Hand-over note after the visit to a solar cleaning contractor

They wash ground-mounted rows and farm roofs, now with poles. Poles don't reach the middle of the wide arrays, and there is no mains on site. They want a petrol washer with two powered roller brushes that rests on the modules and is fed with water by a hose. One person works it from the edge of the array, walking along the row. He has hands for one line only.

What it has to do:

- Volume 150 a year, at a works cost of €1,800 or less.
- Clean a band at least 1 m wide as he walks.
- Bristles cross the glass at 1.5 to 4.5 m/s.
- Nothing hard may touch the glass. Module clamps stand up to 15 mm above it.
- Modules tilt up to 30°. A snatch on the line can reach 1,000 N.
- Water comes from a bowser at up to 4 bar, 12 L/min at most. Their hose is wire-braided, 10 mm bore and 18 mm outside, with an M22 x 1.5 hand nut. We may alter the hose.
- A brush will sometimes catch on a clamp. Work must go on afterwards with no parts changed and nothing reset by tool.
- Two people lift it: 28 kg at most, without fuel.
- With the hose off, it rides in a van bay 1.45 m long, 0.6 m wide and 0.5 m high.
- It works wet and dusty, and is left lying in the sun, where its parts reach 70 °C.
- Worn brushes are changed in the contractor's yard with hand tools.

**Design reasoning**

**What the slope and the glass ask for**

At 28 kg on 30° the machine pulls downhill with 28 × 9.81 × sin 30° = 137 N. Powered tracks would need a friction coefficient of tan 30° = 0.58 on wet glass, which I can't count on. A line to the operator is needed anyway, so tracks would add only cost and mass. The machine has no drive of its own: it stands on its bristles and is led.

A rope beside the hose would be a second line. The hose therefore takes the pull as well.

**Two rollers that cancel each other**

I expect about 240 N on the glass. With an assumed friction of 0.25, rollers turning the same way would push the machine sideways with 60 N all day. Turning against each other, they cancel. They sweep inward, so spray stays under the hood.

The brushes are 140 mm across, 364 mm from axis to axis and 1,125 mm long. Scrubbing takes 240 × 0.25 × 0.07 = 4.2 N m. The band is cleaned as the machine moves sideways, across its rollers.

**From an upright engine to slow rollers**

A bought 25 cc any-position engine suits the tilt. It gives 1.0 N m at 6,500 rpm and has no governor, so it runs up to 10,000 rpm in light work. A 20:1 reduction gives 325 to 500 rpm at the rollers.

One 20:1 worm would do this, but a size 030 reducer takes only 2,800 rpm at its input. A hobbed, case-hardened spur pair of 18 and 72 teeth comes first and brings 10,000 down to 2,500 rpm. A 5:1 worm follows and turns the drive through the right angle. Output is 1.0 × 4 × 0.97 × 5 × 0.86 = 16.7 N m, four times what scrubbing takes.

Spur stage and reducer together are 113 mm high. On top of the hood they would bring the machine from 430 to 543 mm, too tall for the van. They hang under the deck, between the rollers.

**A jam that clears itself**

A shear pin would need replacing. I order the reducer with a slip hub set to 20 N m, and design the drive behind it for 22. The engine's centrifugal clutch lets go when the engine is dragged down. In the line shaft's 14 mm end, with its 5 mm cross hole, 22 N m gives about 59 MPa of shear (22,000 / 375 mm³). With the whole jam on one belt, 864 N also bends the 15 mm journal at its front bearing: 864 × 37.5 / 331 = 98 MPa, or 114 with the torque's shear. Stainless 303 yields at about 190, or 110 in shear.

**Reversing one roller in 44 mm**

The line shaft carries power to a closed case at the hose end. One double-sided belt could reverse a roller, but its back would need guide wheels beside the pulley. The case wall is 32.5 mm from the roller's axis and the belted pulley takes 26.6, so none fits.

A pair of 26-tooth, module 3 gears reverses the drive instead, and two 25 mm toothed belts run 1:1 to the rollers. One gear is aluminium and the other PEEK, so they can run dry. At 22 N m the tooth force is 22 / 0.039 = 564 N, and the plastic root sees 564 / (12 × 3 × 0.35) = 45 MPa. Acetal yields at about 65 at 20 °C but nearer 40 at 70 °C, so a jam in the heat would ruin it. PEEK costs more but still yields at about 70 there, 1.5 times the load; a jam in the heat, and dry running against the aluminium gear, are still to be tested. Both gear centres are bored in the bulkhead in one set-up. An idler on the back of each belt's slack run sets the tension.

A universal joint and a sliding stub join line shaft and reducer, so the two need no close aligning.

**Long brushes in the sun**

Each bought brush is a polypropylene sleeve on a 48 x 1.5 mm aluminium tube. From 20 to 70 °C the sleeve grows up to 1.11 m × 50 K × 0.15 = 8.3 mm and the tube 1.3. One end is pinned. The other has an open slot with 8 mm of room for the 7 mm difference. Stainless hubs are bonded and pinned into the tubes and run in self-aligning flange bearings, which forgive sheet-metal end plates.

**Frame and skin without moulds**

A moulding tool for a 1.2 m hood, at an assumed €60,000 over three years, adds €133 to each of 450 machines. The cost aim rules that out. The hood is 1.5 mm aluminium, laser-cut, with two parallel folds. Bulkhead, deck, cover and far plate are flat laser blanks, which keeps their features to outlines and holes, with a few seats bored later.

Two 25 mm square tubes carry the deck with engine and gearbox, so the hood carries no engine load. Pulleys are sawn from stock toothed bar. Shafts, hubs, neck and idlers are turned, and the gear case is milled. Hood, end plates, frame and roller tubes are aluminium, for the two-person lift.

**Water, pull and leads**

A welded stainless pipe lies between the rollers with six 0.6 L/min nozzles a side. Their tips are 75 mm from the bristles, where a 110° fan is 2 × 75 × tan 55° = 214 mm wide, against a pitch of 188. A second riser feeds a rinse nozzle at the far end. I allow a 100 N hand push on the fittings.

The pull goes from a sleeve crimped on the hose into a clamp, then through a chain bridle to two eyes. In a straight pull each eye takes 500 / 0.874 = 572 N; a pull in line with one chain puts the whole 1,000 N on one eye. The hose hangs in a slack loop between clamp and inlet, so in a straight pull the water fittings carry none of this. A hard pull to one side may use up the loop and is to be tested.

Left bare, the slack chain and the clamp would lie on the glass. A rubber tube 20 mm across, with nearly 4 mm of wall, is stretched over each leg of the chain, and a bag sewn from 5 mm neoprene covers the clamp and the two large links. The legs meet at least 27 mm inside the bag's mouth and the tubes start 20 mm from there, so no bare chain gets out. The shackles stay bare: with the bristles sunk 15 mm they hang no lower than 149 − 15 − 44 = 90 mm above the glass.

As drawn, throttle cable, stop leads, ignition lead and fuel lines all stay on the engine. There is no battery or circuit board.

**Putting it together and opening it again**

1. Rails and deck, then the gearbox and spray pipe from below.
2. Line shaft, dressed bulkhead, rollers and far plate.
3. Gears, pulleys and belts, then the cover and hood.
4. The engine comes on its neck, whose foot is lowered through the hood's 118 mm hole and nutted from below. Water fittings and bridle go on last, and the bag is drawn along the hose over the closed clamp.

For a new brush, the far plate comes off, one pin is driven out, and the sleeve slides off over the hub.

**Check against the brief**

The changes that this list and the note under it call for, the belts' new tension among them, are not yet in the model that follows; all hold up its release.

- Volume: served by laser-cut, sawn, turned and milled pieces with no moulds.
- Cost: not costed; parts and assembly are to be priced against the €1,800 before release. Folded sheet, toothed bar and the bought engine and reducer serve it.
- 1 m band: not shown. The brushes cover 1,125 mm, but a sideways pull at the eyes acts over 0.6 m from their middle and turns the machine. A means of keeping it square, still on one line, must be added and tried. Pulled lengthwise, it leaves the strip between the rollers unbrushed.
- Bristle speed: met at full throttle, 1.9 m/s (325 rpm, bristles sunk 15 mm) to 3.7 m/s.
- Nothing hard on the glass: not shown. A 1,000 N snatch 30° below the glass presses the hose end down with 500 N, twice the machine's weight, and can use up the 21 mm under the case; soft edging must be fitted there. Short of that, the machine itself stands on bristles alone, and with the line slack, or led down over the array's edge, only the hose's rubber cover, the chain's rubber tubes and the clamp's bag can touch the module. Their wear, and the bag's grip on the hose, are to be tested.
- 15 mm clamps: the lowest edge is at 36 mm. With an estimated 15 mm of sink, 21 remains; to be tested.
- 30° tilt: missed. The engine allows it, which is to be tested on a slope, but if he lets go the machine slides off, as 0.25 of friction is under 0.58. The hose must be tied off above the array by an elastic strop, short enough to stop the machine before the lower edge and soft enough to keep the jerk under 1,000 N. The catch is to be tested, and how the anchor follows him along the row is to be worked out.
- 1,000 N snatch: to be tested, above all the crimped sleeve. The clamp sits 15.5 mm beside the line of pull and will cant.
- One line: met as drawn, since the hose takes both water and pull. The strop's anchor must follow without needing his hand.
- Water: the hose nut fits the M22 x 1.5 adapter. About 10.4 L/min at 4 bar with the rinse nozzle open, within 12 by orifice area. The welded pipe needs a leak test.
- Jam: the hub regrips by itself, and at 70 °C the PEEK gear sees 45 MPa against a yield of about 70; to be tested. At 150 N a span, a belt's slack run goes loose above 300 N of pull, or 7.6 N m on one roller, and may skip teeth. That harms no timing, but a jam pulls up to 864 N, so a tension that spares the belts is to be worked out, then tested.
- Mass: my budget was 21.25 kg. The pieces add up to about 24.8, with 0.46 for the covers of chain and clamp, still under 28; to be weighed.
- Van bay: met, 1,288 x 504 x 430 mm over handles, bristles and starter grip.
- Wet, dust and 70 °C: the brushes have 8 mm of room for 7 of growth; the seals and the hot drive are to be tested.
- Brush change: met, with keys, a punch and a hammer.

One weakness lies outside the list: the stop button is on the engine, so the machine must be hauled in to be stopped. A stop within his reach is missed. Soft-cased stop switches must sit all along the hose, one always within his reach, their lead bound to the hose and unplugged with it. Their spacing, their sealing and a plug that a snatch can't part are to be worked out.

design.py (build123d, millimetres) builds the pieces and their assembly, and ends with product, the parts list, where each made piece names the folder of its shop programs. Its other words: bodies: what moves as one, the first standing still; joins: how the copies of a body hold; joints: a tree, each at 0 in the pose drawn; holds_by: the pair that keeps a setting, or hand, or load; flexible: thin and springy; couples: gears, screws, belts and cables; cables: drawn only; order: each copy with the way it comes from, and how far; show: about six seconds of the product at work; in_place: wound, tied or threaded where it sits; yearly: how many are made in a year; spec: the ratings, loads, sizes and flows of such a product; drives: what moves each axis; tools: tool points with their payload; unit: two parts of one bought reducer or screw. Part 1 of 4:

FILE: design.py
"""Petrol twin-roller washer for solar modules. x runs across, y along the rollers from the hose end, z up from the glass."""
import functools
import math

from build123d import *


# Hood and end plates
WIDTH, LENGTH = 432, 1210
HOOD_Z, HOOD_T, HOOD_BEND_R = 215, 1.5, 4
FOLD_X, FLANK, FLANK_ANGLE = 100, 136, 31
ROOF_Z = HOOD_Z - HOOD_T
PLATE_Z, PLATE_R, SHOULDER_R, PLATE_GAP = 36, 32, 2, 0.3
COVER_T, CASE_ROOM, BULKHEAD_T, FAR_T = 3, 44, 5, 3
CASE_Y = COVER_T + CASE_ROOM
BULKHEAD_Y = CASE_Y + BULKHEAD_T
FAR_Y = LENGTH - FAR_T
BAND_T, BAND_W, BAND_TOP = 1.5, 43.7, 142
DRAIN_D, DRAIN_X = 6, (-150, 0, 150)
ENGINE_Y, NECK_HOLE, RISER_HOLE = 722, 118, 20
LID_W, LID_L, LID_Y, LID_R = 136, 82, 44, 4
GASKET_T, GASKET_SHUT = 3, 2  # closed-cell nitrile foam, squeezed by a third
HATCH_W, HATCH_L, HATCH_R, HATCH_LAND = 84, 30, 8, 5  # opening over the gears; it ends before the bulkhead
HATCH_Y = CASE_Y - HATCH_LAND - HATCH_L / 2
TAPE_T, TAPE_SHUT = 2, 1.4  # foam tape on the bulkhead's upper edge, which the hood squeezes
KNOB_X, KNOB_Y, KNOB_D, KNOB_H, KNOB_LOBES, KNOB_STUD = 58, 38, 32, 22, 7, 12
HANDLE_Z, HANDLE_PITCH, HANDLE_L, HANDLE_H, HANDLE_OUT, HANDLE_GRIP, HANDLE_SEAT = 181, 132, 160, 26, 39, 110, 8

# Screw holes: clearance and tap drill. Every screw without a lock nut, the two knobs apart, is set in medium thread locker.
CLEAR = {4: 4.5, 5: 5.5, 6: 6.6, 8: 9}
PITCH = {4: 0.7, 5: 0.8, 6: 1, 8: 1.25}
CORE = {4: 3.3, 5: 4.2, 6: 5, 8: 6.8}
CLINCH_HOLE, WASHER_T = 8.7, 1.6  # M6 clinch nut and ISO 7089 washer
COUNTERSINK = {5: 11.2}  # ISO 10642
LEAD_IN = 0.3  # at the mouths of milled bearing seats
CROSS_PIN_D, CROSS_PIN_L = 5, 28  # ISO 8752

# Spacers of the belt case and cleats of the far plate
TOP_SCREW_X, BOTTOM_SCREW_X, EYE_ALONG = 77, 78, 112
SPACER_W, SPACER_H, SPACER_OFFSET, SPACER_CROSS, SPACER_THREAD = 25, 15, 9, 11, 14
BAND_SPACER, BAND_PLAY = 12, 0.3
CLEAT_LEG, CLEAT_T, CLEAT_W, CLEAT_HOOD, CLEAT_PLATE = 25, 6, 20, 13, 12

# Frame under the hood
RAIL, RAIL_WALL, RAIL_X, RAIL_TOP = 25, 2, 100, 200
PLUG_D, PLUG_L, PLUG_HEAD, PLUG_CROSS, PLUG_THREAD, PLUG_PINS = 20.7, 66, 3, 46, 22, (34, 58)
RAIL_Y = BULKHEAD_Y + PLUG_HEAD
RAIL_L = FAR_Y - PLUG_HEAD - RAIL_Y
PLUG_Z = RAIL_TOP - RAIL / 2
DECK_W, DECK_L, DECK_T, DECK_R, DECK_PITCH, DECK_HOLE = 220, 110, 5, 6, 80, 41
CRUSH_D, CRUSH_BORE, CRUSH_HOLE, CRUSH_L = 10, 7, 10.2, RAIL - RAIL_WALL
NECK_Z = RAIL_TOP + DECK_T

# Rollers. The machine stands on their bristles and sinks 9 to 15 into them; they are drawn straight
ROLLER_X, BRUSH_D, BRUSH_Y, BRUSH_L = 182, 140, 61, 1130
ROLLER_Z = BRUSH_D / 2
BRUSH_ROWS, ROW_ROOT, ROW_TIP, TUFTS, TUFT_GAP, TUFT_SPLIT = 28, 5, 11, 56, 2.5, 10  # rows of tufts
SLEEVE_D, SLEEVE_BORE, SLEEVE_LEAD, TUBE_D, TUBE_WALL = 60, 48.5, 1.5, 48, 1.5
HUB_D, HUB_L, HUB_BORE, HUB_FLOOR, HUB_FLANGE_T, COLLAR_D = 44.8, 40, 41, 2, 2, 20  # bonded into the tube with 0.1 of epoxy
PIN_D, PIN_AT, PIN_SLOT, SLEEVE_GROWTH, END_FLOAT = 6, 15, 6.2, 8, 2
SLEEVE_SHORT = 5  # the sleeve ends before the tube at the drive end, so that in the sun it stays clear of the bearing's screws
SLEEVE_L = BRUSH_L - SLEEVE_SHORT
JOURNAL, SHAFT_PLAY, STUB_OUT = 15, 0.02, 3
SHAFT_HOLE, FLANGE_BOLT_HOLE = COLLAR_D + 2, 6.2  # the widest hole that a V-ring VA-20 takes; close bolt holes keep the collar within 0.6 of its middle
# Two-bolt flange bearing, KFL002 pattern
FLANGE_PITCH, FLANGE_EAR_R, FLANGE_EAR_T, FLANGE_D, FLANGE_H, FLANGE_TILT = 53, 7, 6.5, 38, 13, 35
RING_D, RING_FROM, RING_TO, RING_SCREW_AT = 22, 1, 18.5, 15.8
FLANGE_RECESS_D, FLANGE_RECESS_L, V_RING_W = 29, 2, 6

# Spur stage under the deck. The engine has no governor: it pulls at 6,500 rpm and runs up to 10,000 when lightly loaded.
# The worm then makes 1,625 to 2,500 of the 2,800 rpm that it may, and the rollers 325 to 500. Heights from the reducer's flange
STAGE_MODULE, PINION_TEETH, WHEEL_TEETH, STAGE_BACKLASH, TOOTH_LEAD = 0.8, 18, 72, 0.06, 0.5
STAGE_CENTRES, STAGE_RATIO = STAGE_MODULE * (PINION_TEETH + WHEEL_TEETH) / 2, WHEEL_TEETH / PINION_TEETH
STAGE_L, STAGE_W, STAGE_H, STAGE_R, STAGE_POCKET, STAGE_SPIGOT = 94, 64, 18, 8, 60.5, 2.5
PINION_FLOOR, WHEEL_FLOOR = 2.5, 4.5
PINION_W, PINION_BORE, PINION_KEY_W, PINION_KEY_L, PINION_KEY_DEPTH, PINION_KEYWAY_TO = 10, 6, 2, 8, 1.2, 4  # DIN 6885
WHEEL_Z, WHEEL_W, WHEEL_HOLES, WHEEL_HOLE_D, WHEEL_HOLE_PCD = 6.5, 8, 6, 11, 36
# The wheel runs between a 6801 bearing in the gear case and a 6800 in the deck; two dowels bring their seats in line
WHEEL_HUB_D, WHEEL_NECK_D, WHEEL_FLOAT, STAGE_HOLE, DECK_SEAT, DECK_LIP_BORE = 14, 12, 0.3, 18, 4, 16
DOWEL_D, DOWEL_L, DOWEL_SUNK, DOWEL_PLAY, REAMING_STOCK, REAMER_ROOM = 4, 10, 6, 0.02, 0.2, 1.5  # ISO 2338

# Size 030 worm reducer with a 60 square input flange, and the DIN 808 universal joint on its output
WORM_CENTRES, WORM_DROP, WORM_RATIO, WORM_TOP = 30, 55, 5, -3.5
REDUCER_Z, REDUCER_FLANGE, REDUCER_FLANGE_T, REDUCER_PILOT, REDUCER_PCD = RAIL_TOP - STAGE_H, 60, 8, 50, 70
INPUT_D, INPUT_END, INPUT_KEY_W, INPUT_KEY_L, INPUT_KEY_AT, INPUT_KEY_DEPTH = 11, -23, 4, 14, -13.5, 2.5
JOINT_D, JOINT_L, JOINT_SEAT, JOINT_PIN_AT, STUB_COLLAR, STUB_FLOAT = 28, 60, 16, 9, 3.5, 2.5
# The reducer's slip hub: two disc springs, at 2.7 kN, clamp the worm wheel between two cones in the oil bath
SLIP_TORQUE, SLIP_SHANK, SLIP_CONE_D, SLIP_CONE_TIP, SLIP_CONE_L, SLIP_CONE_END, SLIP_NUT_AF, SLIP_NUT_T = 20, 22, 32, 26, 7, 33, 30, 6
DISC_D, DISC_BORE, DISC_T, DISC_H = 45, 22.4, 1.75, 2.4  # DIN 2093 B 45, pressed down from 3.05

# End drive
MODULE, GEAR_TEETH, GEAR_W, BACKLASH, PRESSURE_ANGLE, GEAR_Y = 3, 26, 12, 0.2, 20, 33.5
GEAR_HUB_D, GEAR_BOSS_D, GEAR_BORE, GEAR_SCREW_PCD, GEAR_SCREW_SINK, GEAR_SINK_D, GEAR_THREAD = 24, 44, 20, 37, 5, 8, 10
GEAR_CENTRES = MODULE * GEAR_TEETH
# The line shaft runs in two 6002 bearings, in a housing behind the bulkhead, which keep its pulley and gear square. Lengths from the bulkhead
HOUSING_PILOT, HOUSING_D, HOUSING_FLANGE_D, HOUSING_FLANGE_T, HOUSING_PCD = 40, 38, 68, 8, 56
HOUSING_FRONT, HOUSING_SPAN, HOUSING_FLOAT, HOUSING_RECESS_D, HOUSING_RECESS_L, HOUSING_WALL, HOUSING_HOLE = -0.5, 45, 0.1, 28, 3, 2.5, 17.5
SHAFT_SPACER_D, SHAFT_SPACER_BORE = 20, 15.1
SHAFT_X, SHAFT_Z = STAGE_CENTRES + WORM_CENTRES, REDUCER_Z - WORM_DROP
MESH_ANGLE = math.degrees(math.acos(SHAFT_X / GEAR_CENTRES))
COUNTER_Z = SHAFT_Z - GEAR_CENTRES * math.sin(math.radians(MESH_ANGLE))
SHAFT_D, OUTPUT_D, OUTPUT_L = 16, 14, 63
BELT_PITCH, BELT_W, BELT_LAND, BELT_BACK, TOOTH_H, TOOTH_R, TOOTH_ROOT_R = 5, 25, 0.57, 1.17, 2.06, 1.49, 0.43  # HTD 5M
GROOVE_DEPTH, GROOVE_R, GROOVE_FLARE, GROOVE_TIP_R = 2.2, 1.6, 6, 0.48  # HTD 5M
SHORT_BELT, LONG_BELT = 425, 535
PULLEY_TEETH, PULLEY_W, PULLEY_Y, RECESS_D, RECESS_L = 32, 28, 4.5, 26, 4
PULLEY_R = PULLEY_TEETH * BELT_PITCH / math.tau
PULLEY_HUB = PULLEY_W - RECESS_L
KEY_W, KEY_L, LONG_KEY_L, KEY_DEPTH, KEYWAY_TO = 5, 20, 40, 3, 9.8  # DIN 6885
BEARINGS = {6001: (12, 28, 8, 17.1), 6002: (15, 32, 9, 20.4), 608: (8, 22, 7, 12.5), 6800: (10, 19, 5, 12.9), 6801: (12, 21, 5, 14.9)}  # bore, outside, width, inner ring
RACE_R, RACE_DEPTH, RACE_PLAY = 1.2, 0.5, 0.03  # one size of ball for all
SEAT_GRIP, SEAT_PLAY = 0.01, 0.01  # the ring that turns is tight, the ring that stands slides; the bearings have C3 clearance for it
OUTER_GRIP = 0.02  # N7 for an outer ring that turns in aluminium, which widens more than the ring when warm
BEARING_GAP, SPACER_RING_D, INNER_SPACER_D, INNER_SPACER_BORE, LIP, LIP_BORE = 8, 27.8, 16, 12.1, 1.5, 24
CLIPS = {6: (5.7, 0.7, 8.3), 8: (7.6, 0.8, 11), 12: (11.5, 1, 15.4), 15: (14.3, 1, 18.7), 22: (23, 1, 18.5), 28: (29.4, 1.2, 24.4), 32: (33.7, 1.2, 27.3)}  # DIN 471 and 472: groove, thickness, free edge
CLIP_PLAY = 0.1
COUNTER_SHOULDER, COUNTER_PILOT, PILOT_L, PIN_THREAD = 16, 10, 4.5, 14
RIGHT_IDLER_X, LEFT_IDLER_X = 130, -97
IDLER_D, IDLER_FLANGE_D, IDLER_W, IDLER_FLANGE_T, IDLER_Y, IDLER_LIP_BORE = 32, 38, 29, 1.5, 4, 18
IDLER_FOOT_D, IDLER_FOOT_L, IDLER_FLATS, IDLER_SHOULDER, IDLER_NOSE, IDLER_TRAVEL = 18, 12, 15, 11.5, 3, 12
IDLER_FLARE = 0.6  # the flanges open outward, so that the belt's edge doesn't chafe
SLOT_WASHER_D, SLOT_WASHER_T = 35, 1.5  # covers the idler's slot over its whole travel

# Neck and clutch drum; heights from the deck
FOOT_D, FOOT_T, WAIST_D, NECK_H, TOP_D, TOP_T = 100, 7, 62, 43, 96, 7
PILOT_D, PILOT_H = 40, 7.5
STUD_PCD, STUD_ANGLE, STUD_CLEAR, STUD_ACCESS, BOLT_ACCESS = 84, 66, 5.8, 9, 11
SPIGOT_D, SPIGOT_H, ENGINE_PCD = 62, 3, 82  # engine face of the 54 mm clutch class
NECK_SEAT_TOP, NECK_WELL_D, NECK_WELL_Z, NECK_MOUTH_D, NECK_MOUTH_Z = 36, 50, 39, 29, 7
NECK_SEAT_FOOT = NECK_SEAT_TOP - 2 * BEARINGS[6001][2] - BEARING_GAP
DRUM_BORE, DRUM_D, DRUM_Z, DRUM_FLOOR, DRUM_H, DRUM_SHOULDER = 54, 58, 48, 3, 18, 16
DRUM_STEP_D, DRUM_NOSE = 11, 2.1
PINION_Z = -PILOT_H - PINION_W
DRUM_END = PINION_Z - DRUM_NOSE
CENTRE_D = 2.5  # centre hole
ENGINE_Z = NECK_Z + NECK_H

# Engine, from its clutch face: cylinder toward -x, silencer toward +y. Rows: z, x from, x to, y from, y to, corner radius
SHROUD_ROWS = [(8, -106, 20, -46, 38, 24), (46, -130, 24, -57, 43, 22), (84, -132, 24, -59, 44, 20), (120, -112, 24, -52, 42, 20)]
SILENCER_ROWS = [(24, -88, 14, 16, 84, 16), (52, -106, 20, 16, 99, 16), (84, -111, 20, 16, 103, 16), (114, -106, 18, 16, 99, 16)]
TANK_ROWS = [(20, 33, 81, -66, 68, 21), (56, 30, 85, -70, 74, 23), (94, 30, 85, -70, 74, 23), (132, 33, 79, -66, 70, 21)]
CLEANER_ROWS = [(66, -97, -6, 40, 120, 12), (96, -97, -6, 40, 120, 14), (122, -90, -12, 48, 113, 18)]  # along -y: x and z
SHROUD_WALL, CYLINDER_Z, FAN_D, CRANKCASE_D, CRANKCASE_TOP = 2.5, 76, 100, 56, 120
STARTER_D, STARTER_TOP, HORN_TIP = 78, 153, (-96, 92, 149)
SHROUD_BEADS, BEAD_H, BEAD_OUT, BEAD_X = (28, 98, 106), 3, 1.2, -66  # heights of the beads round the cylinder's cover, and where they end
HORN_HOLLOW, STARTER_DISH_D, STARTER_DISH = [(116, -96, -64, 86), (143, -95, -88, 92)], 44, 1  # rows: z, x from, x to, y of its back
SHOE_Z, SHOE_W, LINING_T, LINING_PRESS, LINING_ARC = DRUM_Z + DRUM_FLOOR - NECK_H + 2, 12, 1.5, 0.2, 130
GUARD_X, GUARD_T, THROTTLE_AT = 86, 4, (104, -4, 38)
EXHAUST_AT, EXHAUST_D, EXHAUST_BORE, EXHAUST_TOP, EXHAUST_WINDOW = (-26, 72), 11, 8, 118, (22, 30)  # the tail pipe stands out through the shroud
TANK_WALL = 3

# Water. The G threads are sealed, and locked in the direction drawn, with anaerobic pipe sealant.
G14, G18, M22 = (13.16, 1.337), (9.73, 0.907), (22, 1.5)  # G1/4, G1/8, M22 x 1.5: diameter, pitch
PIPE, PIPE_WALL, PIPE_R, PIPE_Z, PIPE_OVER, CAP_T, CAP_W, PORT_D = 20, 1.2, 2, ROLLER_Z, 20, 2, 19, 12
INLET_Y, RINSE_Y = BULKHEAD_Y + PLUG_CROSS, FAR_Y - PLUG_CROSS
PIPE_L = RINSE_Y - INLET_Y + 2 * PIPE_OVER
NOZZLES, NOZZLE_PITCH = 6, 188  # for each roller; 75 from the bristles a 110 deg fan is 214 wide
BOSS_D, BOSS_L, BOSS_BORE, BOSS_THREAD, PORT_SPIGOT = 14, 14, 8.8, 8, 11.8
RISER_D, RISER_BORE, RISER_TOP, RISER_THREAD, RELIEF_D, RELIEF_L = 14, 6, 234, 10, 11.2, 3
BRIDGE_W, BRIDGE_L, BRIDGE_END, BRIDGE_WAIST, BRIDGE_T, BRIDGE_R = 224, 30, 18, 60, 4, 4
WATER_BORE, FITTING_THREAD, SOCKET_Z = 7, 9, 224
PLUG_H, COUPLING_H, COUPLING_BORE, ELBOW_Z, ELBOW_REACH, INLET_TURN = 16, 42, 8, 302, 10, 34
VALVE_L, VALVE_AF, BALL_D = 34, 19, 13
ADAPTER_HEX, ADAPTER_THREAD, NUT_D, NUT_L, FERRULE_D, FERRULE_L = 18, 14, 36, 24, 20, 36
RINSE_SOCKET_H, SWIVEL_Z, SWIVEL_X, SWIVEL_SWING, RINSE_RAISED, RINSE_L = 26, 313, 14, 125, 72, 47
HOSE_D, HOSE_BORE = 18, 10

# Bridle
EYE_OUT, EYE_ID, EYE_WIRE, EYE_SHANK = 17, 16, 6, 13
SHACKLE_WIRE, SHACKLE_L, SHACKLE_W, SHACKLE_LUG = 4, 32, 8, 9
LINK_WIRE, LINK_L, LINK_W = 4, 37, 12
CHAIN_WIRE, CHAIN_PITCH, CHAIN_W, CHAIN_LINKS, BRIDLE_RISE = 3, 25, 6.5, 14, 11
CLAMP_L, CLAMP_H, CLAMP_T, CLAMP_GAP, CLAMP_GROOVE, CLAMP_PITCH, CLAMP_EDGE = 24, 45, 17, 1.5, 16, 31, 3
STOP_D, STOP_L, STOP_BORE, LINER_BORE = 21, 19, 16, 8  # stop sleeve crimped on the hose inside the clamp
TOW_T, TOW_NOSE, TOW_NOSE_R = 3, 23, 8
TOW_FLATS, TOW_HEAD, TOW_SHOULDER_D, TOW_SHOULDER_L, TOW_STUD, TOW_RUN_OUT = 17, 3, 11.5, 4.5, 12, 2
CHAIN_TUBE_D, CHAIN_TUBE_GAP, CHAIN_TUBE_END = 20, 2, 20  # ends this far from the shackle, and from where the legs meet
BAG_W, BAG_H, BAG_L, BAG_R, BAG_T, BAG_GAP, BAG_SHIFT = 114, 67, 130, 15, 5, 1.5, (-6, 2.5)  # its middle lies beside the hose and below it

X, Y, Z = Vector(1, 0, 0), Vector(0, 1, 0), Vector(0, 0, 1)
UP = (Align.CENTER, Align.CENTER, Align.MIN)
DOWN = (Align.CENTER, Align.CENTER, Align.MAX)
SIDES = (1, -1)


# ---------------------------------------------------------------- layout

def polar(radius, angle):
    return radius * math.cos(math.radians(angle)), radius * math.sin(math.radians(angle))


def at(point, way=Z, across=None):
    """A place whose z axis points along way and whose x axis points across."""
    way = Vector(way)
    across = across if across is not None else Y if abs(way.X) > 0.9 else X - way * (way.X / way.length ** 2)
    return Plane(origin=point, x_dir=across, z_dir=way).location


def end_on(x, y, z, way=-1, turn=0):
    """A place on an axis along y; its x axis is turned anticlockwise as seen from the hose."""
    c, s = polar(1, turn)
    return at((x, y, z), Y * way, Vector(c, 0, s))


def flank_out(side):
    c, s = polar(1, FLANK_ANGLE)
    return Vector(side * s, 0, c)


def on_flank(side, along, y, below=0):
    """A point so far down the inside of a flank, and so far below it."""
    c, s = polar(along, FLANK_ANGLE)
    return Vector(side * (FOLD_X + c), y, ROOF_Z - s) - flank_out(side) * below


def spacer_seats():
    """For each case spacer: its screw's axis on the cover, the way to the hood, and the way to the hood's screw."""
    top = [(Vector(s * TOP_SCREW_X, COVER_T, ROOF_Z - SPACER_H / 2), Z, X * s) for s in SIDES]
    flank = [(on_flank(s, EYE_ALONG, COVER_T, SPACER_H / 2), flank_out(s), on_flank(s, 0, 0) - on_flank(s, 1, 0)) for s in SIDES]
    return top + flank


def spacer_screws():
    """x and height of the screws of the four case spacers and the two band spacers."""
    return [(p.X, p.Z) for p, _, _ in spacer_seats()] + [(s * BOTTOM_SCREW_X, PLATE_Z + BAND_T + BAND_PLAY + BAND_SPACER / 2) for s in SIDES]


def cleat_seats():
    """For each cleat: its corner between hood and far plate, and the way out through the hood."""
    return [(Vector(s * TOP_SCREW_X, FAR_Y, ROOF_Z), Z) for s in SIDES] + [(on_flank(s, EYE_ALONG, FAR_Y), flank_out(s)) for s in SIDES]


def hood_screws():
    """Where the hood's screws meet the inside of the sheet, and the way out."""
    near = [(p + out * (SPACER_H / 2) + aside * SPACER_OFFSET + Y * SPACER_CROSS, out) for p, out, aside in spacer_seats()]
    return near + [(p - Y * CLEAT_HOOD, out) for p, out in cleat_seats()]


def case_screws():
    """x and y of the screws through deck and gear case, from the worm's axis."""
    return [polar(REDUCER_PCD / 2, 45 + 90 * k) for k in range(4)]


def case_dowels():
    """x and y of the dowels between gear case and deck, from the worm's axis."""
    return [(STAGE_W / 2 - STAGE_L + STAGE_R, s * (STAGE_W / 2 - STAGE_R)) for s in SIDES]


def housing_screws():
    """From the line shaft's axis."""
    return [polar(HOUSING_PCD / 2, 45 + 90 * k) for k in range(4)]


def neck_studs():
    """x and y of the screws in the neck's foot; their nuts stand beside the gear case."""
    return [polar(STUD_PCD / 2, s * a) for s in SIDES for a in (STUD_ANGLE, 180 - STUD_ANGLE)]


def flange_bolts(x, z, tilt):
    dx, dz = polar(FLANGE_PITCH / 2, tilt)
    return [(x + s * dx, z + s * dz) for s in SIDES]


def belt_runs(wheels, offset=0):
    """The straight runs round wheels (x, z, pitch radius; negative on the belt's back), taken anticlockwise: start, end, heading."""
    runs = []
    for (x0, z0, r0), (x1, z1, r1) in zip(wheels, wheels[1:] + wheels[:1]):
        heading = math.degrees(math.atan2(z1 - z0, x1 - x0) - math.asin((r1 - r0) / math.hypot(x1 - x0, z1 - z0)))
        out = Vector(*polar(1, heading - 90))
        runs.append((Vector(x0, z0) + out * (r0 + offset), Vector(x1, z1) + out * (r1 + offset), heading))
    return runs


def belt_wraps(wheels):
    """The angle through which the belt turns on each wheel."""
    headings = [run[2] for run in belt_runs(wheels)]
    return [(headings[k] - headings[k - 1]) % math.copysign(360, wheels[k][2]) for k in range(len(wheels))]


def belt_length(wheels):
    return sum((b - a).length for a, b, _ in belt_runs(wheels)) + sum(math.radians(a) * w[2] for a, w in zip(belt_wraps(wheels), wheels))


def tensioned(left, right, idler_x, length):
    """Left pulley, right pulley and idler, with the idler pushed down its slot on the slack upper run until a belt of this length is tight."""
    low = left[1] + (right[1] - left[1]) * (idler_x - left[0]) / (right[0] - left[0])
    high = low + PULLEY_R + IDLER_D / 2
    for _ in range(40):
        wheels = [(*left, PULLEY_R), (*right, PULLEY_R), (idler_x, (low + high) / 2, -IDLER_D / 2 - BELT_BACK)]
        low, high = (low, wheels[2][1]) if belt_length(wheels) < length else (wheels[2][1], high)
    return wheels


def on_belt(wheels, s, inward):
    """A point so far along the pitch line from where the belt meets the left pulley, and so far toward the teeth."""
    runs = belt_runs(wheels)
    s %= belt_length(wheels)
    for k, ((x, z, r), wrap, (a, b, heading)) in enumerate(zip(wheels, belt_wraps(wheels), runs)):
        if s < math.radians(wrap) * r:
            return Vector(x, z) + Vector(*polar(r - inward, runs[k - 1][2] - 90 + math.degrees(s / r)))
        s -= math.radians(wrap) * r
        if s < (b - a).length or k == len(wheels) - 1:
            return a + Vector(*polar(s, heading)) + Vector(*polar(inward, heading + 90))
        s -= (b - a).length


def first_tooth(wheels, groove):
    """How far along the belt its first tooth stands, if the left pulley has a groove at this angle."""
    return math.radians(groove - belt_runs(wheels)[-1][2] + 90) * PULLEY_R % BELT_PITCH


def right_groove(wheels, groove):
    """The angle at which the belt's teeth then put a groove of the right pulley."""
    start, end, heading = belt_runs(wheels)[0]
    meets = math.radians(belt_wraps(wheels)[0]) * PULLEY_R + (end - start).length
    return heading - 90 + math.degrees((first_tooth(wheels, groove) - meets) / PULLEY_R)


# A tooth of the drive gear points at a gap of the counter gear; the rollers stand as their belts' teeth put them.
SHAFT_TURN, COUNTER_TURN = MESH_ANGLE + 180, MESH_ANGLE + 180 / GEAR_TEETH
RIGHT_WHEELS = tensioned((SHAFT_X, SHAFT_Z), (ROLLER_X, ROLLER_Z), RIGHT_IDLER_X, SHORT_BELT)
LEFT_WHEELS = tensioned((-ROLLER_X, ROLLER_Z), (0, COUNTER_Z), LEFT_IDLER_X, LONG_BELT)
LEFT_TURN = (COUNTER_TURN - right_groove(LEFT_WHEELS, 0)) % (360 / PULLEY_TEETH)
RIGHT_TURN = right_groove(RIGHT_WHEELS, SHAFT_TURN) % (360 / PULLEY_TEETH)
IDLERS = [RIGHT_WHEELS[2][:2], LEFT_WHEELS[2][:2]]
NOZZLE_Y = [BRUSH_Y + BRUSH_L / 2 + (k - (NOZZLES - 1) / 2) * NOZZLE_PITCH for k in range(NOZZLES)]

# The bridle is taut: two equal legs from the eyes to the middle link, then a tail link to the hose clamp.
EYES = [on_flank(s, EYE_ALONG, -EYE_OUT, SPACER_H / 2) for s in SIDES]
BRIDLE_WAY = Vector(0, *polar(1, 180 - BRIDLE_RISE))
BRIDLE_UP = BRIDLE_WAY.cross(X)
LEG = EYE_ID / 2 + SHACKLE_L + CHAIN_LINKS * CHAIN_PITCH + LINK_W / 2
JUNCTION = Vector(0, -EYE_OUT, EYES[0].Z) + BRIDLE_WAY * math.sqrt(LEG ** 2 - EYES[0].X ** 2)
LEG_WAYS = [(JUNCTION - eye).normalized() for eye in EYES]
CHAIN_TUBE_AT = EYE_ID / 2 + SHACKLE_L + SHACKLE_WIRE + CHAIN_TUBE_GAP
CHAIN_TUBE_L = LEG - CHAIN_TUBE_END - CHAIN_TUBE_AT
TAIL = JUNCTION + BRIDLE_WAY * (LINK_L - LINK_W / 2)
TOW_BOLT = TAIL + BRIDLE_WAY * (LINK_L - TOW_SHOULDER_D / 2 - 0.02) + X * (TOW_SHOULDER_L / 2)
CLAMP_AT = TOW_BOLT - Vector(CLAMP_T + CLAMP_GAP / 2, TOW_NOSE, 0)

# The inlet's fittings lie in a row from the elbow; the hose hangs in a loop, 540 long, that stays slack with the bridle pulled 30 deg below the glass.
INLET_WAY = Vector(*polar(1, -90 - INLET_TURN))
ELBOW = Vector(0, INLET_Y, ELBOW_Z)
ADAPTER_AT = ELBOW_REACH + VALVE_L
HOSE_SEAT = ADAPTER_AT + ADAPTER_HEX + ADAPTER_THREAD
NUT_AT = ADAPTER_AT + ADAPTER_HEX + 3
FERRULE_AT = NUT_AT + NUT_L + 1
HOSE_OUT, HOSE_LOOP, HOSE_ENTRY, HOSE_CLEAR, HOSE_BENDS = 186, [(-208, -102, 205), (-115, -248, 210)], 47, 34, [65, 84, 150, 107, 100]
HOSE_LEAD, HOSE_RISE = 112, 22
HOSE_WAY = Vector(0, *polar(1, 180 - HOSE_RISE))
HOSE_END = CLAMP_AT - Y * HOSE_CLEAR + HOSE_WAY * HOSE_LEAD


# ---------------------------------------------------------------- features

def turned(profile):
    """Revolves a profile of (radius, z) about z."""
    with BuildPart() as body:
        with BuildSketch(Plane.XZ):
            Polygon(*profile, align=None)
        revolve(axis=Axis.Z)
    return body.part


def drill_tip(d):
    return d / 2 / math.tan(math.radians(59))


def drilled_depth(size, thread):
    return thread + 3 * PITCH[size]


def tapped_hole(size, thread):
    """A blind tapped hole, down from z = 0."""
    deep = drilled_depth(size, thread)
    return turned([(0, 0), (size / 2, 0), (size / 2, -thread), (CORE[size] / 2, -thread), (CORE[size] / 2, -deep), (0, -deep - drill_tip(CORE[size]))])


def bearing_seat(number, deep):
    """A sliding seat with its lead-in, down from z = 0."""
    r = (BEARINGS[number][1] + SEAT_PLAY) / 2
    return turned([(0, 0), (r + LEAD_IN, 0), (r, -LEAD_IN), (r, -deep), (0, -deep)])


def centre_hole(end):
    """In the lower end of a shaft."""
    return [(0, end + CENTRE_D / 2 * math.sqrt(3)), (CENTRE_D / 2, end)]


def rod(d, start, end):
    """A cylinder from one point to another."""
    way = Vector(end) - Vector(start)
    return Solid.make_cylinder(d / 2, way.length, Plane(origin=start, z_dir=way))


def hexagon(flats, z0, z1):
    """A hexagon with turned corners, two of its flats square to x."""
    with BuildPart() as body:
        with BuildSketch(Plane.XY.offset(z0)):
            RegularPolygon(flats / 2, 6, major_radius=False, rotation=30)
        extrude(amount=z1 - z0)
        r, edge = flats / 2 - 0.05, flats * 0.06
        add(turned([(0, z0), (r, z0), (r * 1.2, z0 + edge), (r * 1.2, z1 - edge), (r, z1), (0, z1)]), mode=Mode.INTERSECT)
    return body.part


def key_seat(width, length, radius, depth, z):
    """The pocket of a round-ended key, on the +x side of a shaft."""
    with BuildPart() as pocket:
        with BuildSketch(Plane.YZ.offset(radius - depth)):
            with Locations((0, z)):
                SlotOverall(length, width, rotation=90)
        extrude(amount=depth + 1)
    return pocket.part


def keyway(width, reach, z0, z1):
    return Solid.make_box(reach, width, z1 - z0, Plane(origin=(0, -width / 2, z0)))


def pod(rows, edge, wall=0, plane=Plane.XY):
    """A moulded body lofted through rounded rows, with rounded ends; with a wall, the room inside it."""
    with BuildPart() as body:
        for k, (z, x0, x1, y0, y1, r) in enumerate(rows):
            with BuildSketch(plane.offset(z + wall * (k == 0) - wall * (k == len(rows) - 1))):
                with Locations(((x0 + x1) / 2, (y0 + y1) / 2)):
                    RectangleRounded(x1 - x0 - 2 * wall, y1 - y0 - 2 * wall, r - wall)
        loft()
        faces = body.faces().sort_by(Axis((0, 0, 0), plane.z_dir))
        fillet(faces[0].edges() + faces[-1].edges(), edge - wall)
    return body.part


def fold_at(below):
    """x of the hood's fold, so far below its inside."""
    return FOLD_X - below * math.tan(math.radians(FLANK_ANGLE / 2))


def roof_section(below, thick, along):
    """A strip that follows the hood so far down both flanks, its underside so far below the hood's; heights from the inside of the flat top."""
    run = lambda b: [on_flank(-1, along, 0, b), *[Vector(-s * fold_at(b), 0, ROOF_Z - b) for s in SIDES], on_flank(1, along, 0, b)]
    with BuildSketch() as section:
        Polygon(*[(p.X, p.Z - ROOF_Z) for p in run(below) + run(below - thick)[::-1]], align=None)
        for height, radius in ((-below, HOOD_BEND_R), (thick - below, HOOD_BEND_R + thick)):
            fillet([v for v in section.vertices() if abs(v.Y - height) < 1e-6], radius)
    return section.sketch


def plate_outline(gap=PLATE_GAP):
    """The outline shared by cover, bulkhead and far plate, in x and height, with this gap under the hood."""
    fold, top = fold_at(gap), ROOF_Z - gap
    shoulder = top - (WIDTH / 2 - fold) * math.tan(math.radians(FLANK_ANGLE))
    with BuildSketch() as outline:
        Polygon((-WIDTH / 2, PLATE_Z), (WIDTH / 2, PLATE_Z), (WIDTH / 2, shoulder), (fold, top), (-fold, top), (-WIDTH / 2, shoulder), align=None)
        for height, radius in ((PLATE_Z, PLATE_R), (top, HOOD_BEND_R), (shoulder, SHOULDER_R)):
            fillet([v for v in outline.vertices() if abs(v.Y - height) < 1e-6], radius)
    return outline.sketch


@functools.cache
def gear_outline(module, teeth, backlash):
    """Involute teeth with rounded roots, one of them on +x."""
    pitch, angle = module * teeth / 2, math.radians(PRESSURE_ANGLE)
    base, root, tip, step = pitch * math.cos(angle), pitch - 1.25 * module, pitch + module, 360 / teeth
    involute = lambda a: math.tan(a) - a
    half = lambda r: math.degrees((math.pi * module / 2 - backlash) / (2 * pitch) + involute(angle) - involute(math.acos(base / r)))
    form = max(base, pitch - 0.85 * module)
    radii = [form + (tip - form) * k / 4 for k in range(5)]
    with BuildSketch() as outline:
        with BuildLine():
            for k in range(teeth):
                a = k * step
                rise, fall = [polar(r, a - half(r)) for r in radii], [polar(r, a + half(r)) for r in radii[::-1]]
                Spline(*rise)
                ThreePointArc(rise[-1], polar(tip, a), fall[0])
                Spline(*fall)
                Spline(*[polar(root + (form - root) * up, a + step / 2 + (step / 2 - half(form)) * across) for across, up in ((-1, 1), (-0.66, 0.2), (0, 0), (0.66, 0.2), (1, 1))])
        make_face()
    return outline.sketch


@functools.cache
def pulley_outline():
    """HTD 5M grooves with flared flanks and rounded tips, one of them on +x."""
    tip = PULLEY_R - BELT_LAND
    root = tip - GROOVE_DEPTH
    foot = Vector(root + GROOVE_R, 0) + Vector(*polar(GROOVE_R, 90 + GROOVE_FLARE))
    mouth = foot + Vector(*polar(GROOVE_DEPTH, GROOVE_FLARE))
    with BuildSketch() as groove:
        with BuildLine():
            ThreePointArc((foot.X, -foot.Y), (root, 0), foot)
            Polyline(foot, mouth, (mouth.X, -mouth.Y), (foot.X, -foot.Y))
        make_face()
    with BuildSketch() as outline:
        Circle(tip)
        with PolarLocations(0, PULLEY_TEETH):
            add(groove.sketch, mode=Mode.SUBTRACT)
        fillet([v for v in outline.vertices() if math.hypot(v.X, v.Y) > tip - 0.01], GROOVE_TIP_R)
    return outline.sketch


def oval_ring(wire, length, width):
    """A link in the xz plane whose opening runs from z = 0 to length."""
    with BuildPart() as link:
        with BuildSketch(Plane.XZ, mode=Mode.PRIVATE) as line:
            with Locations((0, length / 2)):
                SlotOverall(length + wire, width + wire, rotation=90)
        with BuildSketch(Plane.XY.offset(length / 2)):
            with Locations(((width + wire) / 2, 0)):
                Circle(wire / 2)
        sweep(path=line.sketch.wire())
    return link.part


# ---------------------------------------------------------------- hood, plates and frame

def make_hood():
    """Underside of the flat top on z = 0."""
    lower = Vector(0, 0, -ROOF_Z)
    with BuildPart() as hood:
        extrude(Plane.XZ * roof_section(0, HOOD_T, FLANK), amount=LENGTH, dir=Y)
        extrude(hood_openings(), amount=HOOD_T, mode=Mode.SUBTRACT)
        for point, out in hood_screws():
            add(rod(CLEAR[5], point + lower - out, point + lower + out * (HOOD_T + 1)), mode=Mode.SUBTRACT)
    return hood.part


def hood_openings():
    with BuildSketch() as openings:
        with Locations((0, ENGINE_Y)):
            Circle(NECK_HOLE / 2)
        with Locations((0, INLET_Y), (0, RINSE_Y)):
            Circle(RISER_HOLE / 2)
        with Locations((0, HATCH_Y)):
            RectangleRounded(HATCH_W, HATCH_L, HATCH_R)
        with Locations(*[(s * KNOB_X, KNOB_Y) for s in SIDES]):
            Circle(CLINCH_HOLE / 2)
    return openings.sketch


def make_lid():
    with BuildPart() as lid:
        with BuildSketch():
            RectangleRounded(LID_W, LID_L, LID_R)
            with Locations(*[(s * KNOB_X, KNOB_Y - LID_Y) for s in SIDES]):
                Circle(CLEAR[6] / 2, mode=Mode.SUBTRACT)
        extrude(amount=HOOD_T)
    return lid.part


def make_lid_gasket():
    with BuildPart() as gasket:
        with BuildSketch():
            RectangleRounded(LID_W, LID_L, LID_R)
            with Locations((0, HATCH_Y - LID_Y)):
                RectangleRounded(HATCH_W, HATCH_L, HATCH_R, mode=Mode.SUBTRACT)
            with Locations(*[(s * KNOB_X, KNOB_Y - LID_Y) for s in SIDES]):
                Circle(CLEAR[6] / 2, mode=Mode.SUBTRACT)
        extrude(amount=GASKET_T)
    return gasket.part


def make_case_cover():
    with BuildPart() as cover:
        with BuildSketch():
            add(plate_outline())
            with Locations(*spacer_screws(), (0, COUNTER_Z), *[(s * HANDLE_PITCH / 2, HANDLE_Z) for s in SIDES]):
                Circle(CLEAR[6] / 2, mode=Mode.SUBTRACT)
        extrude(amount=COVER_T)
    return cover.part


def roller_bolts():
    return [p for s in SIDES for p in flange_bolts(s * ROLLER_X, ROLLER_Z, s * FLANGE_TILT)]


def shaft_bolts():
    return [(SHAFT_X + x, SHAFT_Z + z) for x, z in housing_screws()]


GEAR_SEATS = [(SHAFT_X, SHAFT_Z, HOUSING_PILOT), (0, COUNTER_Z, COUNTER_PILOT)]  # bored in one set-up: they fix the gears' centres


def make_bulkhead():
    with BuildPart() as bulkhead:
        with BuildSketch():
            add(plate_outline(TAPE_SHUT))
            with Locations(*spacer_screws()):
                Circle(CLEAR[6] / 2, mode=Mode.SUBTRACT)
            with Locations(*[(s * RAIL_X, PLUG_Z) for s in SIDES]):
                Circle(CLEAR[8] / 2, mode=Mode.SUBTRACT)
            with Locations(*[(s * ROLLER_X, ROLLER_Z) for s in SIDES]):
                Circle(SHAFT_HOLE / 2, mode=Mode.SUBTRACT)
            with Locations(*[(x, round(z) + IDLER_TRAVEL / 4) for x, z in IDLERS]):
                SlotCenterToCenter(IDLER_TRAVEL, CLEAR[6], rotation=90, mode=Mode.SUBTRACT)
        extrude(amount=BULKHEAD_T)
        with Locations(*roller_bolts()):
            Hole(CLINCH_HOLE / 2)
        with Locations(*[(x, z, BULKHEAD_T) for x, z in shaft_bolts()]):  # the drive gear runs over these heads
            CounterSinkHole(CLEAR[5] / 2, COUNTERSINK[5] / 2, counter_sink_angle=90)
        for x, z, d in GEAR_SEATS:
            with Locations((x, z)):
                Hole(d / 2)
    return bulkhead.part


def make_bulkhead_tape():
    """Shuts the belt case off from the wash chamber, from shoulder to shoulder."""
    with BuildPart() as tape:
        extrude(Plane.XZ * roof_section(TAPE_SHUT, TAPE_T, FLANK - SHOULDER_R), amount=BULKHEAD_T, dir=Y)
    return tape.part


def make_far_plate():
    with BuildPart() as plate:
        with BuildSketch():
            add(plate_outline())
            with Locations(*[((p - out * CLEAT_PLATE).X, (p - out * CLEAT_PLATE).Z) for p, out in cleat_seats()]):
                Circle(CLEAR[5] / 2, mode=Mode.SUBTRACT)
            with Locations(*[(s * HANDLE_PITCH / 2, HANDLE_Z) for s in SIDES]):
                Circle(CLEAR[6] / 2, mode=Mode.SUBTRACT)
            with Locations(*roller_bolts()):
                Circle(FLANGE_BOLT_HOLE / 2, mode=Mode.SUBTRACT)
            with Locations(*[(s * RAIL_X, PLUG_Z) for s in SIDES]):
                Circle(CLEAR[8] / 2, mode=Mode.SUBTRACT)
            with Locations(*[(s * ROLLER_X, ROLLER_Z) for s in SIDES]):
                Circle(SHAFT_HOLE / 2, mode=Mode.SUBTRACT)
        extrude(amount=FAR_T)
    return plate.part


def make_case_band():
    """Closes the sides and the bottom of the belt case, and is welded to the cover. Its underside is on z = 0."""
    with BuildPart() as band:
        with BuildSketch(Plane.XZ):
            RectangleRounded(WIDTH, 2 * HOOD_Z, PLATE_R, align=(Align.CENTER, Align.MIN))
            with Locations((0, BAND_T)):
                RectangleRounded(WIDTH - 2 * BAND_T, 2 * HOOD_Z, PLATE_R - BAND_T, align=(Align.CENTER, Align.MIN), mode=Mode.SUBTRACT)
            Rectangle(2 * WIDTH, BAND_TOP - PLATE_Z, align=(Align.CENTER, Align.MIN), mode=Mode.INTERSECT)
        extrude(amount=BAND_W / 2, both=True)
        with Locations(*[(x, 0) for x in DRAIN_X]):
            Hole(DRAIN_D / 2)
    return band.part


def make_case_spacer():
    """The screws of cover and bulkhead lie on z; the hood's screw crosses the bar beside them."""
    with BuildPart() as spacer:
        with Locations((SPACER_OFFSET / 2, 0)):
            Box(SPACER_W, SPACER_H, CASE_ROOM, align=UP)
        with Locations(at((0, 0, 0), -Z), at((0, 0, CASE_ROOM))):
            add(tapped_hole(6, SPACER_THREAD), mode=Mode.SUBTRACT)
        add(rod(5, (SPACER_OFFSET, -SPACER_H, SPACER_CROSS), (SPACER_OFFSET, SPACER_H, SPACER_CROSS)), mode=Mode.SUBTRACT)
    return spacer.part


def make_band_spacer():
    """Lower than the others: the left belt's tight run passes over it."""
    with BuildPart() as spacer:
        Box(BAND_SPACER, BAND_SPACER, CASE_ROOM, align=UP)
        with Locations(at((0, 0, 0), -Z), at((0, 0, CASE_ROOM))):
            add(tapped_hole(6, SPACER_THREAD), mode=Mode.SUBTRACT)
    return spacer.part


def make_hood_cleat():
    """The leg along x carries the hood, the leg along y lies on the far plate."""
    with BuildPart() as cleat:
        with BuildSketch():
            Rectangle(CLEAT_LEG, CLEAT_T, align=Align.MIN)
            Rectangle(CLEAT_T, CLEAT_LEG, align=Align.MIN)
        extrude(amount=CLEAT_W / 2, both=True)
        add(rod(5, (CLEAT_HOOD, 0, 0), (CLEAT_HOOD, CLEAT_T, 0)), mode=Mode.SUBTRACT)
        add(rod(5, (0, CLEAT_PLATE, 0), (CLEAT_T, CLEAT_PLATE, 0)), mode=Mode.SUBTRACT)
    return cleat.part


def rail_holes():
    """y of the deck's bolts, which go right through, of the bridges' screws, which pass the lower wall, and of the plugs' pins, which go across."""
    from_ends = lambda depths: [y for depth in depths for y in (depth - PLUG_HEAD, RAIL_L + PLUG_HEAD - depth)]
    return [ENGINE_Y - RAIL_Y + s * DECK_PITCH / 2 for s in SIDES], from_ends([PLUG_CROSS]), from_ends(PLUG_PINS)


def make_rail():
    through, lower, across = rail_holes()
    with BuildPart() as rail:
        with BuildSketch(Plane.XZ):
            Rectangle(RAIL, RAIL)
            Rectangle(RAIL - 2 * RAIL_WALL, RAIL - 2 * RAIL_WALL, mode=Mode.SUBTRACT)
        extrude(amount=RAIL_L, dir=Y)
        with Locations(*[(0, y) for y in through]):
            Hole(CLEAR[6] / 2)
            Cylinder(CRUSH_HOLE / 2, RAIL, align=DOWN, mode=Mode.SUBTRACT)
        with Locations(*[(0, y) for y in lower]):
            Cylinder(CLEAR[6] / 2, RAIL, align=DOWN, mode=Mode.SUBTRACT)
        for y in across:
            add(rod(CROSS_PIN_D, (-RAIL, y, 0), (RAIL, y, 0)), mode=Mode.SUBTRACT)
    return rail.part


def make_crush_sleeve():
    """Stands inside the rail, so that the deck's bolt clamps the upper wall and not the hollow tube."""
    with BuildPart() as sleeve:
        Cylinder(CRUSH_D / 2, CRUSH_L, align=UP)
        Hole(CRUSH_BORE / 2)
    return sleeve.part


def plug_spigot():
    r = PLUG_D / 2
    return [(r - 1, -PLUG_L), (r, 1 - PLUG_L), (r, -PLUG_HEAD)]


def make_rail_plug():
    """Its square head stops on the rail's end, and two pins hold it there. The plate's screw goes into its end, the bridge's across it."""
    with BuildPart() as plug:
        Box(RAIL, RAIL, PLUG_HEAD, align=DOWN)
        add(turned([(0, -PLUG_L), *plug_spigot(), (0, -PLUG_HEAD)]))
        add(tapped_hole(8, PLUG_THREAD), mode=Mode.SUBTRACT)
        add(rod(6, (0, -RAIL, -PLUG_CROSS), (0, RAIL, -PLUG_CROSS)), mode=Mode.SUBTRACT)
        for z in PLUG_PINS:
            add(rod(CROSS_PIN_D, (-RAIL, 0, -z), (RAIL, 0, -z)), mode=Mode.SUBTRACT)
    return plug.part


def make_deck():
    with BuildPart() as deck:
        with BuildSketch():
            RectangleRounded(DECK_W, DECK_L, DECK_R)
            Circle(DECK_HOLE / 2, mode=Mode.SUBTRACT)
            with GridLocations(2 * RAIL_X, DECK_PITCH, 2, 2):
                Circle(CLEAR[6] / 2, mode=Mode.SUBTRACT)
            with Locations(*neck_studs()):
                Circle(STUD_CLEAR / 2, mode=Mode.SUBTRACT)
            with Locations((STAGE_CENTRES, 0)):
                Circle(DECK_LIP_BORE / 2, mode=Mode.SUBTRACT)
        extrude(amount=DECK_T)
        with Locations(at((STAGE_CENTRES, 0, 0), -Z)):  # the neck's foot covers this seat
            add(bearing_seat(6800, DECK_SEAT), mode=Mode.SUBTRACT)
        with Locations((STAGE_CENTRES, 0)), Locations(*case_dowels()):
            Hole((DOWEL_D + DOWEL_PLAY) / 2)
        with Locations((STAGE_CENTRES, 0, DECK_T)), Locations(*case_screws()):  # the neck stands on two of these heads
            CounterSinkHole(CLEAR[5] / 2, COUNTERSINK[5] / 2, counter_sink_angle=90)
    return deck.part


def make_handle():
    foot, window = 14, 13
    with BuildPart() as handle:
        with BuildSketch(Plane.XZ) as side:
            half = [(HANDLE_GRIP / 2 - 12, HANDLE_OUT - window), (HANDLE_GRIP / 2 - 2, 0), (HANDLE_L / 2, 0), (HANDLE_L / 2, foot), (HANDLE_GRIP / 2, HANDLE_OUT)]
            Polygon(*half, *[(-x, z) for x, z in half[::-1]], align=None)
            fillet([v for v in side.vertices() if v.Y > 1], 4)
        extrude(amount=HANDLE_H / 2, both=True)
        fillet([e for e in handle.edges() if abs(abs(e.center().Y) - HANDLE_H / 2) < 1e-6 and e.center().Z > 0.1], 2)
        with Locations(*[(s * HANDLE_PITCH / 2, 0, HANDLE_OUT) for s in SIDES]):
            CounterBoreHole(CLEAR[6] / 2, 5.75, HANDLE_OUT - HANDLE_SEAT)
    return handle.part


def make_knob():
    star = 12
    with BuildPart() as knob:
        with BuildSketch(Plane.XY.offset(KNOB_H - star)) as lobes:
            Circle(KNOB_D / 2)
            with PolarLocations(KNOB_D / 2 + 3.5, KNOB_LOBES):
                Circle(5.5, mode=Mode.SUBTRACT)
            fillet(lobes.vertices(), 2)
        extrude(amount=star)
        fillet(knob.faces().sort_by(Axis.Z)[-1].edges(), 1.5)
        Cone(8, 10, KNOB_H - star, align=UP)
        Cylinder(6 / 2, KNOB_STUD, align=DOWN)
    return knob.part


# ---------------------------------------------------------------- rollers

def make_brush():
    """Tufted sleeve along z. Its open slot slides over the drive hub's pin and leaves it room to grow; the idle hub's pin holds it on."""
    root, tip, pitch = SLEEVE_D / 2 - 1, math.sqrt(BRUSH_D ** 2 - ROW_TIP ** 2) / 2, SLEEVE_L / TUFTS
    with BuildPart() as row:
        with BuildSketch():
            Polygon((root, -ROW_ROOT / 2), (tip, -ROW_TIP / 2), (tip, ROW_TIP / 2), (root, ROW_ROOT / 2), align=None)
        extrude(amount=SLEEVE_L)
        with BuildSketch(Plane.XZ):
            with Locations(*[(tip, k * pitch) for k in range(1, TUFTS)]):
                Polygon((-TUFT_SPLIT, 0), (1, -TUFT_GAP / 2), (1, TUFT_GAP / 2), align=None)
        extrude(amount=ROW_TIP, both=True, mode=Mode.SUBTRACT)
    with BuildPart() as pins:
        with BuildSketch(Plane.YZ):
            SlotCenterPoint((0, 0), (0, PIN_AT - SLEEVE_SHORT + SLEEVE_GROWTH), PIN_SLOT)
            with Locations((0, SLEEVE_L - PIN_AT)):
                Circle(PIN_D / 2)
        extrude(amount=BRUSH_D, both=True)
    r, lead = SLEEVE_BORE / 2, SLEEVE_LEAD
    sleeve = turned([(r, lead), (r + lead, 0), (SLEEVE_D / 2, 0), (SLEEVE_D / 2, SLEEVE_L), (r + lead, SLEEVE_L), (r, SLEEVE_L - lead)]) - pins.part
    rows = [place * (row.part - pins.part if k % (BRUSH_ROWS // 2) == 0 else row.part) for k, place in enumerate(PolarLocations(0, BRUSH_ROWS))]
    with BuildPart() as brush:
        add(sleeve.solid().fuse(*rows), clean=False)
    return brush.part

def make_roller_tube():
    with BuildPart() as tube:
        Cylinder(TUBE_D / 2, BRUSH_L, align=UP)
        Hole(TUBE_D / 2 - TUBE_WALL)
        for z in (PIN_AT, BRUSH_L - PIN_AT):
            add(rod(PIN_D, (-TUBE_D, 0, z), (TUBE_D, 0, z)), mode=Mode.SUBTRACT)
    return tube.part


# Collar's end and shaft's end, from the end of the tube. The drive hub's collar locates the roller; the idle hub's stands clear of its bearing.
DRIVE_STUB = (BRUSH_Y - CASE_Y + RING_FROM, BRUSH_Y - PULLEY_Y)
IDLE_STUB = (LENGTH + RING_FROM - END_FLOAT - BRUSH_Y - BRUSH_L, LENGTH + RING_TO + STUB_OUT - BRUSH_Y - BRUSH_L)


def hub_outside(collar, end):
    """Stub side and plug side of a hub, each from its end to the flange."""
    r = (JOURNAL - SHAFT_PLAY) / 2
    stub = [(r - 1, end), (r, end - 1), (r, collar), (COLLAR_D / 2 - 0.5, collar), (COLLAR_D / 2, collar - 0.5), (COLLAR_D / 2, HUB_FLANGE_T),
            (TUBE_D / 2 - 1, HUB_FLANGE_T), (TUBE_D / 2, HUB_FLANGE_T - 1)]
    plug = [(HUB_D / 2 - 1, -HUB_L), (HUB_D / 2, 1 - HUB_L), (HUB_D / 2, 0), (TUBE_D / 2, 0)]
    return stub, plug


def hub(collar, end):
    stub, plug = hub_outside(collar, end)
    with BuildPart() as body:
        add(turned([(0, -HUB_FLOOR), (HUB_BORE / 2, -HUB_FLOOR), (HUB_BORE / 2, -HUB_L), *plug, *stub[::-1], (0, end)]))
        add(rod(PIN_D, (-HUB_D, 0, -PIN_AT), (HUB_D, 0, -PIN_AT)), mode=Mode.SUBTRACT)
    return body.part


def make_drive_hub():
    with BuildPart() as body:
        add(hub(*DRIVE_STUB))
        add(key_seat(KEY_W, KEY_L, JOURNAL / 2, KEY_DEPTH, DRIVE_STUB[1] - PULLEY_HUB / 2), mode=Mode.SUBTRACT)
    return body.part


def make_idle_hub():
    return hub(*IDLE_STUB)


def make_splash_ring(shaft):
    """V-ring, stretched over a collar or shaft; its lip, on z = 0, wipes the plate or housing."""
    r = shaft / 2 - 0.3
    return turned([(r, V_RING_W), (r, 2.6), (r + 4.4, 0), (r + 5, 0.5), (r + 1.8, 2.8), (r + 4, 2.8), (r + 3.2, V_RING_W)])


def make_bearing_flange():
    """Housing and outer ring; the mounting face is z = 0."""
    with BuildPart() as flange:
        with BuildSketch():
            Circle(FLANGE_D / 2)
            a = math.degrees(math.acos((FLANGE_D / 2 - FLANGE_EAR_R) / (FLANGE_PITCH / 2)))
            (x0, y0), (x1, y1) = polar(FLANGE_D / 2, a), polar(FLANGE_EAR_R, a)
            for s in SIDES:
                Polygon((s * x0, -s * y0), (s * (FLANGE_PITCH / 2 + x1), -s * y1), (s * (FLANGE_PITCH / 2 + x1), s * y1), (s * x0, s * y0), align=None)
            with GridLocations(FLANGE_PITCH, 0, 2, 1):
                Circle(FLANGE_EAR_R)
                Circle(7 / 2, mode=Mode.SUBTRACT)
        extrude(amount=FLANGE_EAR_T)
        add(turned([(0, FLANGE_EAR_T), (FLANGE_D / 2 - 0.5, FLANGE_EAR_T), (FLANGE_D / 2 - 1, FLANGE_H - 1), (FLANGE_D / 2 - 2, FLANGE_H), (0, FLANGE_H)]))
        bore, seal = RING_D / 2 + 0.03, FLANGE_RECESS_D / 2
        add(turned([(0, 0), (seal, 0), (seal, FLANGE_RECESS_L), (bore, FLANGE_RECESS_L), (bore, FLANGE_H - 2.5), (seal, FLANGE_H - 2.5), (seal, FLANGE_H), (0, FLANGE_H)]), mode=Mode.SUBTRACT)
    return flange.part


RING_SCREWS = (60, 180)


def make_bearing_ring():
    """Extended inner ring of the flange bearing, with two set screws."""
    with BuildPart() as ring:
        add(turned([(JOURNAL / 2 + 0.3, RING_FROM), (RING_D / 2, RING_FROM), (RING_D / 2, RING_TO), (JOURNAL / 2, RING_TO), (JOURNAL / 2, RING_FROM + 0.3)]))
        for a in RING_SCREWS:
            add(rod(4, (0, 0, RING_SCREW_AT), (*polar(RING_D, a), RING_SCREW_AT)), mode=Mode.SUBTRACT)
    return ring.part


# ---------------------------------------------------------------- end drive

# Line shaft and output stub, each from the end that faces the hose. The universal joint lies between them, so the reducer needn't point at the housing,
# and 1 mm of offset bends the long shaft with under 15 N; the stub slides on its key in the hollow output, so the housing alone locates the shaft.
STUB_L = JOINT_SEAT + STUB_COLLAR + STUB_FLOAT + OUTPUT_L
STUB_Y = ENGINE_Y + OUTPUT_L / 2 - STUB_L
JOINT_Y = STUB_Y + JOINT_SEAT - JOINT_L
HOUSING_BEARINGS = [HOUSING_FRONT, HOUSING_FRONT + HOUSING_SPAN]
HOUSING_SEAT = HOUSING_BEARINGS[1] + BEARINGS[6002][2] + HOUSING_FLOAT
HOUSING_GROOVE, HOUSING_L = HOUSING_FRONT - CLIPS[32][1] - CLIP_PLAY, HOUSING_SEAT + HOUSING_RECESS_L + HOUSING_WALL
SHAFT_SEAT = BULKHEAD_Y + HOUSING_FRONT - PULLEY_Y
SHAFT_GROOVE = SHAFT_SEAT + HOUSING_SPAN + BEARINGS[6002][2]
SHAFT_FRONT, SHAFT_L = SHAFT_GROOVE + HOUSING_RECESS_L, JOINT_Y + JOINT_SEAT - PULLEY_Y
SHAFT_SPACER_L, GEAR_SPACER_L = HOUSING_SPAN - BEARINGS[6002][2], BULKHEAD_T + HOUSING_FRONT
GEAR_FROM, GEAR_TO = PULLEY_Y + PULLEY_HUB - GEAR_Y, CASE_Y - GEAR_Y
SHAFT_KEY_AT, SHAFT_PIN_AT = (PULLEY_HUB - KEY_L + LONG_KEY_L) / 2, SHAFT_L - JOINT_SEAT + JOINT_PIN_AT
STUB_KEY_AT, STUB_PIN_AT = STUB_L - OUTPUT_L / 2, JOINT_SEAT - JOINT_PIN_AT


def shaft_end(d, end, shoulder):
    """A seat with a lead-in, from the end of the bar to its shoulder."""
    r = (d - SHAFT_PLAY) / 2
    return [(r - 1, end), (r, end + math.copysign(1, shoulder - end)), (r, shoulder), (SHAFT_D / 2, shoulder)]


def shaft_ends():
    """Pulley and gear slide on; the bearings behind them are pressed on."""
    tight = (JOURNAL + SEAT_GRIP) / 2
    front = [*shaft_end(JOURNAL, 0, SHAFT_SEAT - 1)[:-1], (tight, SHAFT_SEAT), (tight, SHAFT_FRONT), (SHAFT_D / 2, SHAFT_FRONT + 1)]
    return front, shaft_end(OUTPUT_D, SHAFT_L, SHAFT_L - JOINT_SEAT)


def stub_ends():
    return shaft_end(OUTPUT_D, 0, JOINT_SEAT), shaft_end(OUTPUT_D, STUB_L, JOINT_SEAT + STUB_COLLAR)


def make_line_shaft():
    front, rear = shaft_ends()
    with BuildPart() as shaft:
        add(turned([*centre_hole(0), *front, *rear[::-1], (0, SHAFT_L)]))
        add(clip_groove(15, SHAFT_GROOVE), mode=Mode.SUBTRACT)
        add(key_seat(KEY_W, LONG_KEY_L, JOURNAL / 2, KEY_DEPTH, SHAFT_KEY_AT), mode=Mode.SUBTRACT)
        add(rod(CROSS_PIN_D, (-SHAFT_D, 0, SHAFT_PIN_AT), (SHAFT_D, 0, SHAFT_PIN_AT)), mode=Mode.SUBTRACT)
    return shaft.part


def housing_bore():
    r, floor = (BEARINGS[6002][1] + SEAT_PLAY) / 2, HOUSING_SEAT + HOUSING_RECESS_L
    return [(r + 0.5, -PILOT_L), (r, 0.5 - PILOT_L), (r, HOUSING_SEAT), (HOUSING_RECESS_D / 2, HOUSING_SEAT), (HOUSING_RECESS_D / 2, floor), (HOUSING_HOLE / 2, floor)]


def housing_ends():
    """Pilot and barrel, each from its end to the flange's rim."""
    pilot, barrel, rim = (HOUSING_PILOT - SHAFT_PLAY) / 2, HOUSING_D / 2, HOUSING_FLANGE_D / 2
    return ([(pilot - 0.5, -PILOT_L), (pilot, 0.5 - PILOT_L), (pilot, 0), (rim - 0.5, 0), (rim, 0.5)],
            [(barrel - 1, HOUSING_L), (barrel, HOUSING_L - 1), (barrel, HOUSING_FLANGE_T + 2), (barrel + 2, HOUSING_FLANGE_T), (rim - 0.5, HOUSING_FLANGE_T), (rim, HOUSING_FLANGE_T - 0.5)])
